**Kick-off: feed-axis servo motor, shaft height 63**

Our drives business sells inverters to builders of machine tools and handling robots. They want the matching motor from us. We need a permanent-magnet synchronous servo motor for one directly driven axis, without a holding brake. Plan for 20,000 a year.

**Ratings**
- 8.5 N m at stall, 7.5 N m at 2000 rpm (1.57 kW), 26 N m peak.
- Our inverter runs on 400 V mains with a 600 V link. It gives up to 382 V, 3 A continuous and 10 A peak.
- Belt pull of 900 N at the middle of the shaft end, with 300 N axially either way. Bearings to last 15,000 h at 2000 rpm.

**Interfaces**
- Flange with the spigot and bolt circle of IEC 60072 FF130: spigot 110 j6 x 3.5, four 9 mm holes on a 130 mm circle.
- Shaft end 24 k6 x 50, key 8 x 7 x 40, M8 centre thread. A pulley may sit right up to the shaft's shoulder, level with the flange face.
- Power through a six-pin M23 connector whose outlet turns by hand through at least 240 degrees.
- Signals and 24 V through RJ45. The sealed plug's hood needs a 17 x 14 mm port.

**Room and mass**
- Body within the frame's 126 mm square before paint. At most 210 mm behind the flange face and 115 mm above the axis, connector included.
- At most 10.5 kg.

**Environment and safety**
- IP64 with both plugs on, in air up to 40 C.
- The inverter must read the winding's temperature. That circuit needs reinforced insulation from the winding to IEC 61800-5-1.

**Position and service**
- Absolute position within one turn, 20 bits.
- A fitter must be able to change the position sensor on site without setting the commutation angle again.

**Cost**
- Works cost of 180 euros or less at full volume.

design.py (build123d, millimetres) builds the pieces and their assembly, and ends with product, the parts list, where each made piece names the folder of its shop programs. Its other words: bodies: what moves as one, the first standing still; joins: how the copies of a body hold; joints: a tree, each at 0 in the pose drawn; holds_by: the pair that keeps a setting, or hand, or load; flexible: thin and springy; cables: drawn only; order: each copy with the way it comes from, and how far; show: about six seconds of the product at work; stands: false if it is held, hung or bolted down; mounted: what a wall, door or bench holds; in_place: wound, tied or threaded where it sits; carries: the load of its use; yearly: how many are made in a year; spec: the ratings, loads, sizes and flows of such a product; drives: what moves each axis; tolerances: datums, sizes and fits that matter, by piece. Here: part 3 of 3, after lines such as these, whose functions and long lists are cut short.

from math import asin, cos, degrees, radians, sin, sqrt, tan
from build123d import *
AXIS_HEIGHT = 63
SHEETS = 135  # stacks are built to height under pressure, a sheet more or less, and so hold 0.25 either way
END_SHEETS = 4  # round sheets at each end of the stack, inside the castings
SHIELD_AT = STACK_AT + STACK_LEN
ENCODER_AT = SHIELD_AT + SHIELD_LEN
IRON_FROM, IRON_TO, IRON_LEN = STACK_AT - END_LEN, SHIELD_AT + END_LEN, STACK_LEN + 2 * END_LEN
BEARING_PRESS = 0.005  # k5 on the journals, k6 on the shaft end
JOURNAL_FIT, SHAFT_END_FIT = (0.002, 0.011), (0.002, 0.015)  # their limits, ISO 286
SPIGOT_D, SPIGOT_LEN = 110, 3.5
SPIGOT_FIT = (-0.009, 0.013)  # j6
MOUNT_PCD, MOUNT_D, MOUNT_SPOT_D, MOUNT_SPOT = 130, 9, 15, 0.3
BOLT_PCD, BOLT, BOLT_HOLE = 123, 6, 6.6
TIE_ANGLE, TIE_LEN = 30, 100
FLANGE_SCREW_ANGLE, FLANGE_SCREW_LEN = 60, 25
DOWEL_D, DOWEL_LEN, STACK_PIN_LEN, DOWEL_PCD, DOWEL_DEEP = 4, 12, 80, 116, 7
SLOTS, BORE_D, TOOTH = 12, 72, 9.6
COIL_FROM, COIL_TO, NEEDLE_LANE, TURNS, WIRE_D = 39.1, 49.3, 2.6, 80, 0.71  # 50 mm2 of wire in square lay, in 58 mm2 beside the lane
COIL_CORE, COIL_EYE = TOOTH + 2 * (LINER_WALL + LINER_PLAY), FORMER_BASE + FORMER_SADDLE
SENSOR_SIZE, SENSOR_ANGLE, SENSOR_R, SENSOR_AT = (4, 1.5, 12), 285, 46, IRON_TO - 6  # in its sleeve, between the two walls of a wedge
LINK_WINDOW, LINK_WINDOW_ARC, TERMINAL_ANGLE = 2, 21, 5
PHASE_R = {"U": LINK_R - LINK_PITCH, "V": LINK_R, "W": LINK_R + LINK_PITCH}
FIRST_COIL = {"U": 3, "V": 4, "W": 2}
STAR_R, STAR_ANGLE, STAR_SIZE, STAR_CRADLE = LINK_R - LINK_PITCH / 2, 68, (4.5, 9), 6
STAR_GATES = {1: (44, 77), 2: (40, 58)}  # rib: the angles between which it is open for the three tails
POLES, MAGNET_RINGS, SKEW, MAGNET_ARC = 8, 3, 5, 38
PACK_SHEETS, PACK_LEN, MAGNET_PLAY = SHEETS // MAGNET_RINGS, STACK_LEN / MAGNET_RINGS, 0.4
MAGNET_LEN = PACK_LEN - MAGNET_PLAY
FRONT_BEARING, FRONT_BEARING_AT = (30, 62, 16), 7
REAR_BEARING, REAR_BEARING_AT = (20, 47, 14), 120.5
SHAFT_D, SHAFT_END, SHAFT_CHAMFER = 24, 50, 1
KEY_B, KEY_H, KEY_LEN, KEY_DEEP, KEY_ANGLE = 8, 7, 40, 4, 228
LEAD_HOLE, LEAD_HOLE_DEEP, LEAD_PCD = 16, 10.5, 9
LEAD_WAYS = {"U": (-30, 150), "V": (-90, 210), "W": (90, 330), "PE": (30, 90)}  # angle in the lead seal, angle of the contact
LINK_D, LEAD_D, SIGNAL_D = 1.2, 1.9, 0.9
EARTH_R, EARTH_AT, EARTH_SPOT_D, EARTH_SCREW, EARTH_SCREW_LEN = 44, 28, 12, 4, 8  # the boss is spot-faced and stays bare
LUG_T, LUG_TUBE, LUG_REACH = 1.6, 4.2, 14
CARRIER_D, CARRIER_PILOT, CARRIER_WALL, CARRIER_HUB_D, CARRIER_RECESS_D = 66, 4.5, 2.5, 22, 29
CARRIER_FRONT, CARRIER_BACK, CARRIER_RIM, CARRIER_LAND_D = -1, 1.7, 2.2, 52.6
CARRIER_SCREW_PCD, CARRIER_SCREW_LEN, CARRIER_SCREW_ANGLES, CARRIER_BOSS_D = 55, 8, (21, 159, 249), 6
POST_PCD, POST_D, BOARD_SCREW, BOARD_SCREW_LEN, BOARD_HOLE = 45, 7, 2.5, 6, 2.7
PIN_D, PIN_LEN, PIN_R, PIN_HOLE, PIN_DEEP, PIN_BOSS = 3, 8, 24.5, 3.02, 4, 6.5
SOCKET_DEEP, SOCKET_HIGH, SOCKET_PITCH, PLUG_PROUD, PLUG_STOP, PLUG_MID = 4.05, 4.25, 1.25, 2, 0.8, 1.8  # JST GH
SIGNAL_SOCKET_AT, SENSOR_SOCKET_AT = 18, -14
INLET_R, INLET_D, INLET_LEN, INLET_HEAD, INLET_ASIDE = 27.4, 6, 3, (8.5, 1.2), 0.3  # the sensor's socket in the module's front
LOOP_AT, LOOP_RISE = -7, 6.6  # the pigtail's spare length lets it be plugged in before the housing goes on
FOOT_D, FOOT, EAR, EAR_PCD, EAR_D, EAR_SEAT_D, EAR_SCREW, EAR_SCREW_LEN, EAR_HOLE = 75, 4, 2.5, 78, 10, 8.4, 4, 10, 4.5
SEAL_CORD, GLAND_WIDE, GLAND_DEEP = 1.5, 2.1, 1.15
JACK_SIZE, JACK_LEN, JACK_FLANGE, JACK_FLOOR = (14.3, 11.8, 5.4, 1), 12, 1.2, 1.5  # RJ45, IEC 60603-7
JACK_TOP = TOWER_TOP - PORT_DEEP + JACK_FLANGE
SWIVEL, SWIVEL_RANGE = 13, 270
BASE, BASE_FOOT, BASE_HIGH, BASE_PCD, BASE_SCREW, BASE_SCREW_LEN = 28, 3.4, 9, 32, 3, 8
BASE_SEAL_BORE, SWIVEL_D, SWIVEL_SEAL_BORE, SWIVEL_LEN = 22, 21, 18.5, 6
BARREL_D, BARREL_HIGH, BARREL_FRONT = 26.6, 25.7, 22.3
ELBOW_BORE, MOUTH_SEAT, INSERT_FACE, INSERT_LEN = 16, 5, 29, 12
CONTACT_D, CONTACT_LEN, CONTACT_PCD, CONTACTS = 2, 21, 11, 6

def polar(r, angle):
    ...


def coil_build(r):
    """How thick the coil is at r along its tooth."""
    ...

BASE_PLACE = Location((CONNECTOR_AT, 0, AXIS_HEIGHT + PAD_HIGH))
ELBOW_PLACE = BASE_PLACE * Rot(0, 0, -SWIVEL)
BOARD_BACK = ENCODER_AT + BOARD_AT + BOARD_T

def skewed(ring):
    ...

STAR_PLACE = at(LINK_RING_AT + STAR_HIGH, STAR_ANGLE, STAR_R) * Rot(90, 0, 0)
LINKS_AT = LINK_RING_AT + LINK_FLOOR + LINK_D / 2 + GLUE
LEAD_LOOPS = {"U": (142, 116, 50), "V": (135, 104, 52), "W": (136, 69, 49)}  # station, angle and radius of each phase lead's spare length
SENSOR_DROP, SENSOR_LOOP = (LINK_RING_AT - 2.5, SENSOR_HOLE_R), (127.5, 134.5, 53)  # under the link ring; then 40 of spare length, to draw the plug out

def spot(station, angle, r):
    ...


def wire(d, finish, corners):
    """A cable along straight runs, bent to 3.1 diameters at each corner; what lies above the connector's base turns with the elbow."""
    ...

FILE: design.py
def terminal(coil_number, end, r):
    """A coil's start (end = -1) or finish (+1), on its rear end turns."""
    return spot(IRON_TO + COIL_EYE + coil_build(r), 360 / SLOTS * coil_number + end * TERMINAL_ANGLE, r)


def behind(point, station):
    return Vector(station, point.Y, point.Z)


def coil_link(coil_number, r):
    start, finish = terminal(coil_number, 1, r), terminal(coil_number + 3, -1, r)
    arc = [spot(LINKS_AT, 360 / SLOTS * coil_number + angle, r) for angle in range(15, 80, 10)]
    return wire(LINK_D, "yellow plastic", [start, behind(start, LINKS_AT), *arc, behind(finish, LINKS_AT), finish])


def star_tail(phase):
    """On along its groove, and through the gates in the ribs into the crimp sleeve."""
    r, last = PHASE_R[phase], (FIRST_COIL[phase] + 9 - SLOTS) * 360 // SLOTS
    start, (aside, up) = terminal(FIRST_COIL[phase] + 9, 1, r), polar(0.7, {"U": 210, "V": 90, "W": 330}[phase])
    groove = [spot(LINKS_AT, angle, r) for angle in range(last + 13, STAR_GATES[1][0], 10)]
    return wire(LINK_D, "yellow plastic", [start, behind(start, LINKS_AT), *groove, *((STAR_PLACE * Pos(aside, up, along)).position for along in (STAR_SIZE[1] - 1, -3))])


def to_contact(name):
    """From under the pad, up the neck and along the barrel to the back of a contact."""
    (x, y), (across, up) = polar(LEAD_PCD / 2, LEAD_WAYS[name][0]), polar(CONTACT_PCD / 2, LEAD_WAYS[name][1])
    return [(BASE_PLACE * Pos(x, y, -12)).position, (BASE_PLACE * Pos(x, y, 3)).position, (ELBOW_PLACE * Pos(x, across, BARREL_HIGH + up)).position,
            (ELBOW_PLACE * Pos(INSERT_LEN - INSERT_FACE, across, BARREL_HIGH + up)).position]


def phase_lead(phase, finish):
    start, (station, angle, r) = terminal(FIRST_COIL[phase], -1, PHASE_R[phase]), LEAD_LOOPS[phase]
    return wire(LEAD_D, finish, [start, behind(start, station), spot(station, angle, r), *to_contact(phase)])


def earth_lead():
    level = SHIELD_AT + EARTH_AT - LUG_TUBE / 2
    start = Vector(level, EARTH_R, AXIS_HEIGHT + LUG_REACH - 5)
    return wire(LEAD_D, "green plastic", [start, start + Vector(0, 0, 16), spot(level, 62, 42), *to_contact("PE")])


def sensor_lead(side):
    """Out of the wedge, up through the link ring, round a loop, and through the shield's bush to its plug, which is crimped on after impregnation."""
    (drop, inner), (first, second, outer), way = SENSOR_DROP, SENSOR_LOOP, INLET_R + INLET_ASIDE
    corners = [(SENSOR_AT + SENSOR_SIZE[2] / 2, SENSOR_ANGLE, SENSOR_R), (drop, SENSOR_ANGLE, SENSOR_R), (drop, SENSOR_ANGLE, inner), (first, SENSOR_ANGLE, inner), (first, SENSOR_ANGLE, outer),
               (second, 270, outer), (second, 270, way), (ENCODER_AT + CARRIER_FRONT - INLET_HEAD[1] - PLUG_PROUD, 270, way)]
    apart = [(0, 0, 1), (1, 0, 1), (1, 1, 1), (0, 1, 0), (1, 1, 0), (1, 1, 0), (0, 1, 0), (0, 1, 0)]  # along, round and outward: in the wedge the two wires lie one above the other
    return wire(SIGNAL_D, "white plastic", [spot(station + side * along / 2, angle + side * degrees(aside / 2 / r), r + side * out / 2) for (station, angle, r), (along, aside, out) in zip(corners, apart)])


def sensor_pigtail(side):
    level = BOARD_BACK + PLUG_MID
    corners = [(ENCODER_AT + CARRIER_FRONT + INLET_LEN, INLET_R), (level, INLET_R - 1.5), (level, SOCKET_DEEP / 2 + PLUG_PROUD - SENSOR_SOCKET_AT)]
    return wire(SIGNAL_D, "white plastic", [spot(station, 270, r) + Vector(0, side * SOCKET_PITCH / 2, 0) for station, r in corners])


def signal_lead(way):
    level, aside = BOARD_BACK + PLUG_MID, Vector(0, (way - 2.5) * SOCKET_PITCH, 0)
    back, jack = level + LOOP_RISE, JACK_TOP - JACK_LEN
    corners = [(level, SIGNAL_SOCKET_AT - SOCKET_DEEP / 2 - PLUG_PROUD), (level, LOOP_AT), (back, LOOP_AT), (back, SIGNAL_SOCKET_AT), (level + 1, jack - 3), (level + 1, jack)]
    return wire(SIGNAL_D, "grey plastic", [spot(station, 90, r) + aside for station, r in corners])


# ---------------------------------------------------------------- product

PAINT = "#3b3d3f paint"
CONNECTOR = "angled rotatable power connector M23, 6 pins, 630 V 30 A"
HOT_RUNNING = "FKM lips, polyurea grease for 150 C"  # both main bearings share the heat of a class F winding

SIGNAL_PORT = "sealed RJ45 receptacle with face gasket for a hooded plug, IP67 mated, potted, with pigtail, 24 V 1 A"
FRONT, BACK, UP = [-1, 0, 0], [1, 0, 0], [0, 0, 1]


def copies(name, count):
    return [f"{name}-{k + 1}" for k in range(count)]


def put(names, way, travel):
    return {"put": [names] if isinstance(names, str) else names, "from": way, "travel": travel}


def die_cast(folder):
    return {"folder": folder, "material": "aluminium A380", "finish": PAINT}


def connector_part(material, finish, grams):
    return {"bought": CONNECTOR, "material": material, "finish": finish, "grams": grams}


STATOR_SHEETS, ROUND_SHEETS, ROTOR_SHEETS = copies("Stator lamination", SHEETS), copies("End lamination", 2 * END_SHEETS), copies("Rotor lamination", SHEETS)
IRON = [*ROUND_SHEETS[:END_SHEETS], *STATOR_SHEETS, *ROUND_SHEETS[END_SHEETS:]]
LINERS, WEDGES, COILS, MAGNETS = copies("Slot liner", SLOTS), copies("Slot wedge", SLOTS), copies("Coil", SLOTS), copies("Magnet", POLES * MAGNET_RINGS)
PACKS = [ROTOR_SHEETS[ring * PACK_SHEETS:(ring + 1) * PACK_SHEETS] for ring in range(MAGNET_RINGS)]
ELBOW = ["Connector neck-1", "Connector hood-1", "Connector mouth-1", "Contact insert-1", "Swivel seal-1", *copies("Contact pin", CONTACTS)]
AXIS_POINT = [0, 0, AXIS_HEIGHT]


def ground_fit(diameter, station, fit):
    """A ground seat of the shaft with its limits, which count from the size as drawn."""
    return {"at": [-(diameter + BEARING_PRESS) / 2, 0, station], "size": [round(limit - BEARING_PRESS, 3) for limit in fit], "ra": 0.4}


product = {
    "name": "Synchronous servo motor, 8.5 N m",
    "yearly": 20000,
    "pieces": {
        "Flange": die_cast("flange"),
        "Front ring": die_cast("front_ring"),
        "Rear shield": die_cast("rear_shield"),
        "Encoder housing": die_cast("encoder_housing"),
        "Stator lamination": {"folder": "stator_lamination", "material": "electrical steel M400-50A", "finish": "steel"},
        "End lamination": {"folder": "end_lamination", "material": "electrical steel M400-50A", "finish": "steel"},
        # Liners and wedges are cut from extruded profiles; PPSU bears 180 C, above the winding's class F
        "Slot liner": {"folder": "slot_liner", "material": "PPSU", "finish": "#d9b36a plastic"},
        "Slot wedge": {"folder": "slot_wedge", "material": "PPSU", "finish": "#d9b36a plastic"},
        # Link ring and formers carry the hot wire itself; PPS bears class F too, and is flame-retardant by nature
        "Link ring": {"folder": "link_ring", "material": "PPS-GF40", "finish": "#d9cfb4 plastic"},
        "Coil former": {"folder": "coil_former", "material": "PPS-GF40", "finish": "#d9cfb4 plastic"},
        "Shaft": {"folder": "shaft", "material": "steel C45", "finish": "bright steel"},
        "Rotor lamination": {"folder": "rotor_lamination", "material": "electrical steel M400-50A", "finish": "steel"},
        "Rotor end plate": {"folder": "rotor_end_plate", "material": "aluminium A380", "finish": "aluminium"},
        "Coupling hub": {"folder": "coupling_hub", "material": "sintered steel", "finish": "steel"},
        "Coupling disc": {"folder": "coupling_disc", "material": "PBT-GF30", "finish": "black plastic"},
        "Encoder carrier": {"folder": "encoder_carrier", "material": "aluminium A380", "finish": "aluminium"},
        "Encoder shaft": {"folder": "encoder_shaft", "material": "stainless steel 303", "finish": "stainless steel"},
        "Encoder board": {"folder": "encoder_board", "material": "FR4", "finish": "green plastic"},
        "Stack sealing": {"bought": "epoxy sealing resin, dipped and cured on the stack", "material": "epoxy resin", "finish": PAINT, "grams": 8},
        "Coil": {"bought": f"enamelled copper wire {WIRE_D} grade 2, class 180, {TURNS} turns, impregnated", "material": "copper", "finish": "copper", "grams": 59},
        "Temperature sensor": {"bought": "flat Pt1000 slot temperature sensor in a double PTFE sleeve with three-layer leads, reinforced insulation to IEC 61800-5-1, 4 kV AC, 200 C",
                               "material": "ceramic", "finish": "white plastic", "grams": 0.3},
        "Star point": {"bought": "crimp splice 1.5 mm2 for magnet wire, in a glass-silicone sleeve, class H, 180 C", "material": "copper", "finish": "white plastic", "grams": 0.4},
        "Earth lug": {"bought": "bare ring terminal 2.5 mm2, M4", "material": "copper, tinned", "finish": "tin", "grams": 1.2},
        "Magnet": {"bought": f"NdFeB N42SH arc magnet 3.15 x 22 x {MAGNET_LEN:g}", "material": "NdFeB", "finish": "nickel", "grams": 11.8},
        "Bandage": {"bought": "glass-fibre banding tape 10 x 0.15, two layers", "material": "glass-fibre epoxy", "finish": "#c9c7a8 plastic", "grams": 10},
        "Key": {"bought": "parallel key DIN6885 A 8 x 7 x 40, steel C45", "material": "steel C45", "finish": "bright steel", "grams": 16.8},
        "Core key": {"bought": "parallel key DIN6885 A 5 x 5 x 63, steel C45", "material": "steel C45", "finish": "bright steel", "grams": 12},
        "Front bearing inner ring": {"bought": f"ball bearing 6206-2RS C3, 30 x 62 x 16, {HOT_RUNNING}", "material": "bearing steel 100Cr6", "finish": "bright steel", "grams": 55},
        "Front bearing outer ring": {"bought": f"ball bearing 6206-2RS C3, 30 x 62 x 16, {HOT_RUNNING}", "material": "bearing steel 100Cr6", "finish": "blackened steel", "grams": 145},
        "Rear bearing inner ring": {"bought": f"ball bearing 6204-2RS C3, 20 x 47 x 14, {HOT_RUNNING}", "material": "bearing steel 100Cr6", "finish": "bright steel", "grams": 30},
        "Rear bearing outer ring": {"bought": f"ball bearing 6204-2RS C3, 20 x 47 x 14, {HOT_RUNNING}", "material": "bearing steel 100Cr6", "finish": "blackened steel", "grams": 78},
        "Encoder bearing inner ring": {"bought": "BEARING 688"},
        "Encoder bearing outer ring": {"bought": "BEARING 688"},
        "Bearing spacer": {"bought": "inner ring spacer for bearing 688, 8 x 10.4 x 3, ground", "material": "steel", "finish": "bright steel", "grams": 0.8},
        "Encoder spring": {"bought": "wave spring washer for a 16 mm bearing, 15.6 x 12.8 x 0.2, 1.9 free, 20 N at 0.9", "material": "spring steel", "finish": "bright steel", "grams": 0.1, "flexible": True},
        "Bore circlip": {"bought": "bore circlip DIN 472 62 x 2, groove 65 x 2.15", "material": "spring steel", "finish": "blackened spring steel", "grams": 12, "flexible": True},
        "Shaft circlip": {"bought": "shaft circlip DIN 471 30 x 1.5, groove 28.6 x 1.6", "material": "spring steel", "finish": "blackened spring steel", "grams": 3.2, "flexible": True},
        "Wave spring": {"bought": "wave spring washer for bearing 6204, 46.6 x 39.2 x 0.6, 3.9 free, 85 N at 2.2", "material": "spring steel", "finish": "bright steel", "grams": 2.3, "flexible": True},
        "Tie screw": {"bought": f"ISO4762 M{BOLT}x{TIE_LEN}", "finish": PAINT},
        "Flange screw": {"bought": f"ISO4762 M{BOLT}x{FLANGE_SCREW_LEN}", "finish": "blackened steel"},
        "Housing screw": {"bought": f"ISO7380 M{EAR_SCREW}x{EAR_SCREW_LEN}", "finish": PAINT},
        "Connector screw": {"bought": f"ISO7045 M{BASE_SCREW}x{BASE_SCREW_LEN}", "finish": PAINT},
        "Earth screw": {"bought": f"ISO7045 M{EARTH_SCREW}x{EARTH_SCREW_LEN}"},
        "Lock washer": {"bought": "spring lock washer M4, DIN 127 B, 4.1 x 7.6 x 0.9", "material": "zinc steel", "finish": "zinc steel", "grams": 0.2},
        "Board screw": {"bought": f"ISO7045 M{BOARD_SCREW}x{BOARD_SCREW_LEN}"},
        "Carrier screw": {"bought": f"ISO7045 M{BOARD_SCREW}x{CARRIER_SCREW_LEN}"},
        "Dowel": {"bought": f"slotted spring pin ISO 8752 {DOWEL_D} x {DOWEL_LEN}, heavy duty", "material": "spring steel", "finish": "oiled spring steel", "grams": 0.7},
        "Stack pin": {"bought": f"slotted spring pin ISO 8752 {DOWEL_D} x {STACK_PIN_LEN}, heavy duty", "material": "spring steel", "finish": "oiled spring steel", "grams": 4.8},
        "Lead seal": {"bought": "collared four-way sealing grommet for a 16 mm hole and 1.9 mm leads", "material": "silicone", "finish": "red rubber", "grams": 1.7},
        "Wire bush": {"bought": "insulating collar sleeve 6 x 6", "material": "PA6", "finish": "white plastic", "grams": 0.1},
        "Encoder dowel": {"bought": f"ISO2338 {PIN_D}x{PIN_LEN}"},
        "Housing seal": {"bought": f"O-ring ISO 3601, {CARRIER_D - 1} x {SEAL_CORD}", "material": "rubber FKM", "finish": "black rubber", "grams": 0.7},
        "Base seal": {"bought": f"ORING {BASE_SEAL_BORE}x{SEAL_CORD}", "material": "rubber FKM"},
        "Code disc": {"bought": "reflective glass code disc 36 x 10 x 1, absolute", "material": "glass", "finish": "chrome", "grams": 2.4},
        "Optical reader": {"bought": "reflective absolute encoder chip, 20 bit, 3.3 V, 125 C, QFN32", "material": "epoxy", "finish": "black plastic", "grams": 0.1},
        "Signal header": {"bought": "JST GH header, 6 ways, side entry, 50 V 1 A, 105 C", "material": "PA6", "finish": "white plastic", "grams": 0.3},
        "Signal plug": {"bought": "JST GH plug, 6 ways, 50 V 1 A, 105 C", "material": "PA6", "finish": "white plastic", "grams": 0.2},
        "Sensor header": {"bought": "JST GH header, 2 ways, side entry, 50 V 1 A, 105 C", "material": "PA6", "finish": "white plastic", "grams": 0.2},
        "Sensor plug": {"bought": "JST GH plug, 2 ways, 50 V 1 A, 105 C", "material": "PA6", "finish": "white plastic", "grams": 0.1},
        "Sensor socket": {"bought": "panel socket for a JST GH plug, 2 ways, potted, with pigtail, 50 V 1 A, 105 C", "material": "PBT-GF30", "finish": "black plastic", "grams": 0.3},
        "Signal socket": {"bought": SIGNAL_PORT, "material": "PBT-GF30", "finish": "black plastic", "grams": 4},
        "Port gasket": {"bought": SIGNAL_PORT, "material": "silicone", "finish": "black rubber", "grams": 0.1},
        "Connector base": connector_part("zinc", PAINT, 22),
        "Connector neck": connector_part("zinc", PAINT, 50),
        "Connector hood": connector_part("zinc", PAINT, 35),
        "Connector mouth": connector_part("zinc", "nickel", 15),
        "Contact insert": connector_part("PA6-GF30 V0", "#8f1418 plastic", 5),
        "Contact pin": connector_part("brass", "gold", 0.6),
        "Swivel seal": connector_part("rubber FKM", "black rubber", 0.2),
    },
    "bodies": {
        "frame": [],
        "rotor": ["Shaft-1", "Key-1", "Core key-1", *ROTOR_SHEETS, *MAGNETS, "Bandage-1", *copies("Rotor end plate", 2), "Front bearing inner ring-1", "Rear bearing inner ring-1", "Shaft circlip-1",
                  *copies("Coupling hub", 2), "Coupling disc-1", "Encoder shaft-1", "Code disc-1", "Bearing spacer-1", *copies("Encoder bearing inner ring", 2)],
        "elbow": ELBOW,
    },
    # Liquid gasket closes the body's three joints and threadlocker holds all screws but the earth's; neither is drawn
    "joins": [
        *[[a, b, "glue"] for stack in (IRON, *PACKS) for a, b in zip(stack, stack[1:])],  # the sheets' bonding varnish, baked under pressure
        *[[liner_copy, STATOR_SHEETS[0], "glue"] for liner_copy in LINERS], *[[wedge_copy, liner_copy, "glue"] for wedge_copy, liner_copy in zip(WEDGES, LINERS)],  # impregnating resin
        ["Coil former-1", IRON[0], "glue"], ["Coil former-2", IRON[-1], "glue"], ["Stack sealing-1", STATOR_SHEETS[0], "glue"],
        *[[coil_copy, former_copy, "tie"] for coil_copy in COILS for former_copy in copies("Coil former", 2)],
        ["Temperature sensor-1", WEDGES[SENSOR_ANGLE * SLOTS // 360], "glue"], ["Link ring-1", "Coil former-2", "glue"], ["Star point-1", "Link ring-1", "glue"],
        # The stack pin is tight in every outer sheet; the first and the last are named
        *[["Stack pin-1", piece, "press"] for piece in ("Front ring-1", STATOR_SHEETS[0], STATOR_SHEETS[-1], "Rear shield-1")],
        ["Dowel-1", "Front ring-1", "press"], ["Dowel-1", "Flange-1", "press"],
        ["Lead seal-1", "Rear shield-1", "press"], ["Wire bush-1", "Rear shield-1", "glue"],
        *[[piece, "Shaft-1", "press"] for piece in (*ROTOR_SHEETS, *copies("Rotor end plate", 2), "Key-1", "Core key-1", "Front bearing inner ring-1", "Rear bearing inner ring-1")],
        # Each magnet is glued to all the sheets under it; one of them is named
        *[[magnet_copy, PACKS[k // POLES][PACK_SHEETS // 2], "glue"] for k, magnet_copy in enumerate(MAGNETS)],
        *[["Bandage-1", plate_copy, "glue"] for plate_copy in copies("Rotor end plate", 2)],
        ["Bore circlip-1", "Flange-1", "snap"], ["Shaft circlip-1", "Shaft-1", "snap"],
        ["Coupling hub-1", "Shaft-1", "glue"], ["Coupling hub-2", "Encoder shaft-1", "glue"],  # retaining compound for 180 C
        ["Code disc-1", "Encoder shaft-1", "glue"],
        *[[dowel_copy, "Encoder carrier-1", "press"] for dowel_copy in copies("Encoder dowel", 3)],  # m6 in H7, drawn at their nominal size
        *[[ring, "Encoder shaft-1", "press"] for ring in copies("Encoder bearing inner ring", 2)], ["Encoder bearing outer ring-2", "Encoder carrier-1", "glue"],
        *[[part, "Encoder board-1", "solder"] for part in (*copies("Optical reader", 2), "Signal header-1", "Sensor header-1")],
        ["Signal socket-1", "Encoder housing-1", "glue"], ["Sensor socket-1", "Encoder carrier-1", "glue"],
        ["Signal plug-1", "Signal header-1", "press"], ["Sensor plug-1", "Sensor header-1", "press"], ["Sensor plug-2", "Sensor socket-1", "press"],
    ],
    "tolerances": {
        "Shaft": {"features": [ground_fit(SHAFT_D, -SHAFT_END / 2, SHAFT_END_FIT), ground_fit(FRONT_BEARING[0], FRONT_BEARING_AT + FRONT_BEARING[2] / 2, JOURNAL_FIT),
                               ground_fit(REAR_BEARING[0], REAR_BEARING_AT + REAR_BEARING[2] / 2, JOURNAL_FIT)]},
        "Flange": {"features": [{"at": [SPIGOT_D / 2, 0, -SPIGOT_LEN / 2], "size": list(SPIGOT_FIT), "ra": 1.6}]},
    },
    "joints": [
        {"name": "shaft", "type": "hinge", "on": "frame", "moves": "rotor", "at": AXIS_POINT, "axis": BACK},
        {"name": "swivel", "type": "hinge", "on": "frame", "moves": "elbow", "at": list(BASE_PLACE.position), "axis": UP,
         "range": [SWIVEL - SWIVEL_RANGE / 2, SWIVEL + SWIVEL_RANGE / 2], "holds_by": ["Connector neck-1", "Connector base-1"]},  # the connector's own friction lock
    ],
    # Direct drive: 4 x 80 turns give 2.9 N m/A cold and 2.7 hot, and 176 V at 1000 rpm; so 8.5 N m at stall takes 3.1 A, and 10 A give 26 N m.
    # 7.5 N m at 2000 rpm takes 2.8 A and 370 V, of the 382 V that an inverter makes from 400 V mains.
    "drives": [{"joint": "shaft", "by": ["Coil-1", "Magnet-1"], "rated": 7.5, "peak": 26, "speed": 12000, "brake": False}],
    # Power: an outside inverter, 600 V link, 3 A rated and 10 A peak, on the M23 pins U, V, W and earth (30 A); two brake pins stay idle.
    #   1.25 mm2 leads, each with a spare loop, reach the first coil of each phase; nine links and the star point, sleeved for class H, lie in the link ring.
    #   The earth lead, doubled back in its lug, ends on a locked screw of its own, on bare metal; the spring pins carry earth on to every outer sheet, the ring and the flange.
    # Signal: 24 V, 0.1 A from the drive on the RJ45 socket; a looped six-way pigtail reaches the encoder board, whose converter gives 3.3 V, 0.2 A
    #   for both readers, controller, memory and line driver. The Pt1000's twin lead plugs into the module's front, and a pigtail takes it to the controller's
    #   filtered analogue input. The sensor's reinforced insulation, and a wall of the wedge besides, part this circuit from the winding.
    # There is no brake, fan, fuse or stop button: the inverter limits the current, watches the Pt1000 and takes the torque off.
    "cables": [
        phase_lead("U", "red plastic"), phase_lead("V", "blue plastic"), phase_lead("W", "black plastic"), earth_lead(),
        *[coil_link(FIRST_COIL[phase] + 3 * k, r) for phase, r in PHASE_R.items() for k in range(3)],
        *[star_tail(phase) for phase in PHASE_R], *[lead(side) for lead in (sensor_lead, sensor_pigtail) for side in (-1, 1)], *[signal_lead(way) for way in range(6)],
    ],
    "order": [
        # The sheets are stacked and bonded on a keyed mandrel in their bore, which makes both spigots true to it
        {"put": [IRON[0]]}, *[put(sheet_copy, BACK, 5) for sheet_copy in IRON[1:]],
        put("Stack pin-1", BACK, 80), put(LINERS, BACK, 80), put("Coil former-1", FRONT, 10), put("Coil former-2", BACK, 10),
        {"put": COILS, "in_place": "wound"}, put(WEDGES, BACK, 95), put("Temperature sensor-1", BACK, 25), put("Link ring-1", BACK, 10), put("Star point-1", BACK, 10),
        {"put": ["Stack sealing-1"], "in_place": "poured"},
        {"group": "ring", "steps": [{"put": ["Front ring-1"]}, put("Dowel-1", FRONT, 10)]},
        {"group": "shield", "steps": [{"put": ["Rear shield-1"]}, put("Earth lug-1", FRONT, 40), put("Lock washer-1", FRONT, 40), put("Earth screw-1", FRONT, 45), put("Wave spring-1", FRONT, 40),
                                      put("Wire bush-1", BACK, 15)]},
        # The phase leads and the sensor's plug are passed through their holes, on their spare length, before the shield closes
        put("@shield", BACK, 35), put("@ring", FRONT, 25), put(copies("Tie screw", 4), FRONT, 105),
        {"group": "flange", "steps": [{"put": ["Flange-1"]}, put(["Front bearing inner ring-1", "Front bearing outer ring-1"], FRONT, 35), put("Bore circlip-1", FRONT, 15)]},
        *[{"group": f"pack {ring + 1}", "steps": [{"put": [pack[0]]}, *[put(sheet_copy, BACK, 5) for sheet_copy in pack[1:]]]} for ring, pack in enumerate(PACKS)],
        {"group": "rotor", "steps": [
            {"put": ["Shaft-1"]}, put("Rotor end plate-1", BACK, 115), put("Core key-1", [0, *polar(1, KEY_ANGLE)], 25),
            *[put(f"@pack {ring + 1}", BACK, 110 - ring * PACK_LEN) for ring in range(MAGNET_RINGS)],
            *[put(magnet_copy, [0, *polar(1, skewed(k // POLES) + 360 / POLES * k)], 8) for k, magnet_copy in enumerate(MAGNETS)],
            put("Rotor end plate-2", BACK, 40), {"put": ["Bandage-1"], "in_place": "wound"},
            put(["Rear bearing inner ring-1", "Rear bearing outer ring-1"], BACK, 25), put("Coupling hub-1", BACK, 10),
            put("@flange", FRONT, 85), put("Shaft circlip-1", FRONT, 65)]},
        put("@rotor", FRONT, 140), put(copies("Flange screw", 4), FRONT, 40), put("Coupling disc-1", BACK, 20),
        {"group": "board", "steps": [{"put": ["Encoder board-1"]}, put(copies("Optical reader", 2), FRONT, 5), put(["Signal header-1", "Sensor header-1"], BACK, 8)]},
        # Each encoder bearing is pressed on by its inner ring while the shaft stands on its head: the first to the shoulder, the second to the spacer
        {"group": "code shaft", "steps": [{"put": ["Encoder shaft-1"]}, put(["Encoder bearing inner ring-2", "Encoder bearing outer ring-2"], FRONT, 20), put("Bearing spacer-1", FRONT, 15)]},
        {"group": "cap", "steps": [{"put": ["Encoder housing-1"]}, put(["Signal socket-1", "Port gasket-1"], UP, 25)]},
        # The finished module is calibrated against a master encoder, and its zero is stored with the wide dog at the arrow: any module then fits any motor
        {"group": "encoder", "steps": [
            {"put": ["Encoder carrier-1"]}, put("Encoder dowel-1", FRONT, 8), put(["Encoder dowel-2", "Encoder dowel-3"], BACK, 8), put("Sensor socket-1", FRONT, 10),
            put("@code shaft", BACK, 30), put("Encoder spring-1", FRONT, 15), put(["Encoder bearing inner ring-1", "Encoder bearing outer ring-1"], FRONT, 15), put("Coupling hub-2", FRONT, 10),
            put("Code disc-1", BACK, 10), put("@board", BACK, 8), put(copies("Board screw", 4), BACK, 12), put("Sensor plug-1", [0, 0, -1], 8), put("Signal plug-1", [0, 0, -1], 6),
            put("@cap", BACK, 30), put(copies("Carrier screw", 3), FRONT, 15), put("Housing seal-1", FRONT, 15), put("Sensor plug-2", FRONT, 10)]},
        put("@encoder", BACK, 20), put(copies("Housing screw", 4), BACK, 45),
        put("Lead seal-1", UP, 10), put("Base seal-1", UP, 5), put("Connector base-1", UP, 10), put(copies("Connector screw", 4), UP, 12), put(ELBOW, UP, 10),
        put("Key-1", [0, *polar(1, KEY_ANGLE)], 10),
    ],
    "show": [{"move": {"swivel": 120}, "seconds": 0.8}, {"move": {"shaft": 180}, "seconds": 0.7}, {"move": {"shaft": -90}, "seconds": 0.9},
             {"move": {"shaft": 1440}, "seconds": 3, "steady": True}, {"move": {"swivel": 0}, "seconds": 0.8}],
    "carries": [{"on": ["Shaft-1"], "newtons": 900}],
    "stands": False,
    "mounted": ["Flange-1"],
    # IP64 holds with the M23 plug and the hooded RJ45 plug on.
    "spec": {"grams": 9100, "size": [238, 126, 166], "volts": 400, "watts": 1570, "ip": 64, "mates": [["Flange-1", f"PCD {MOUNT_PCD}"]],
             "loads": [{"joint": "shaft", "newton_metres": 26}]},
}
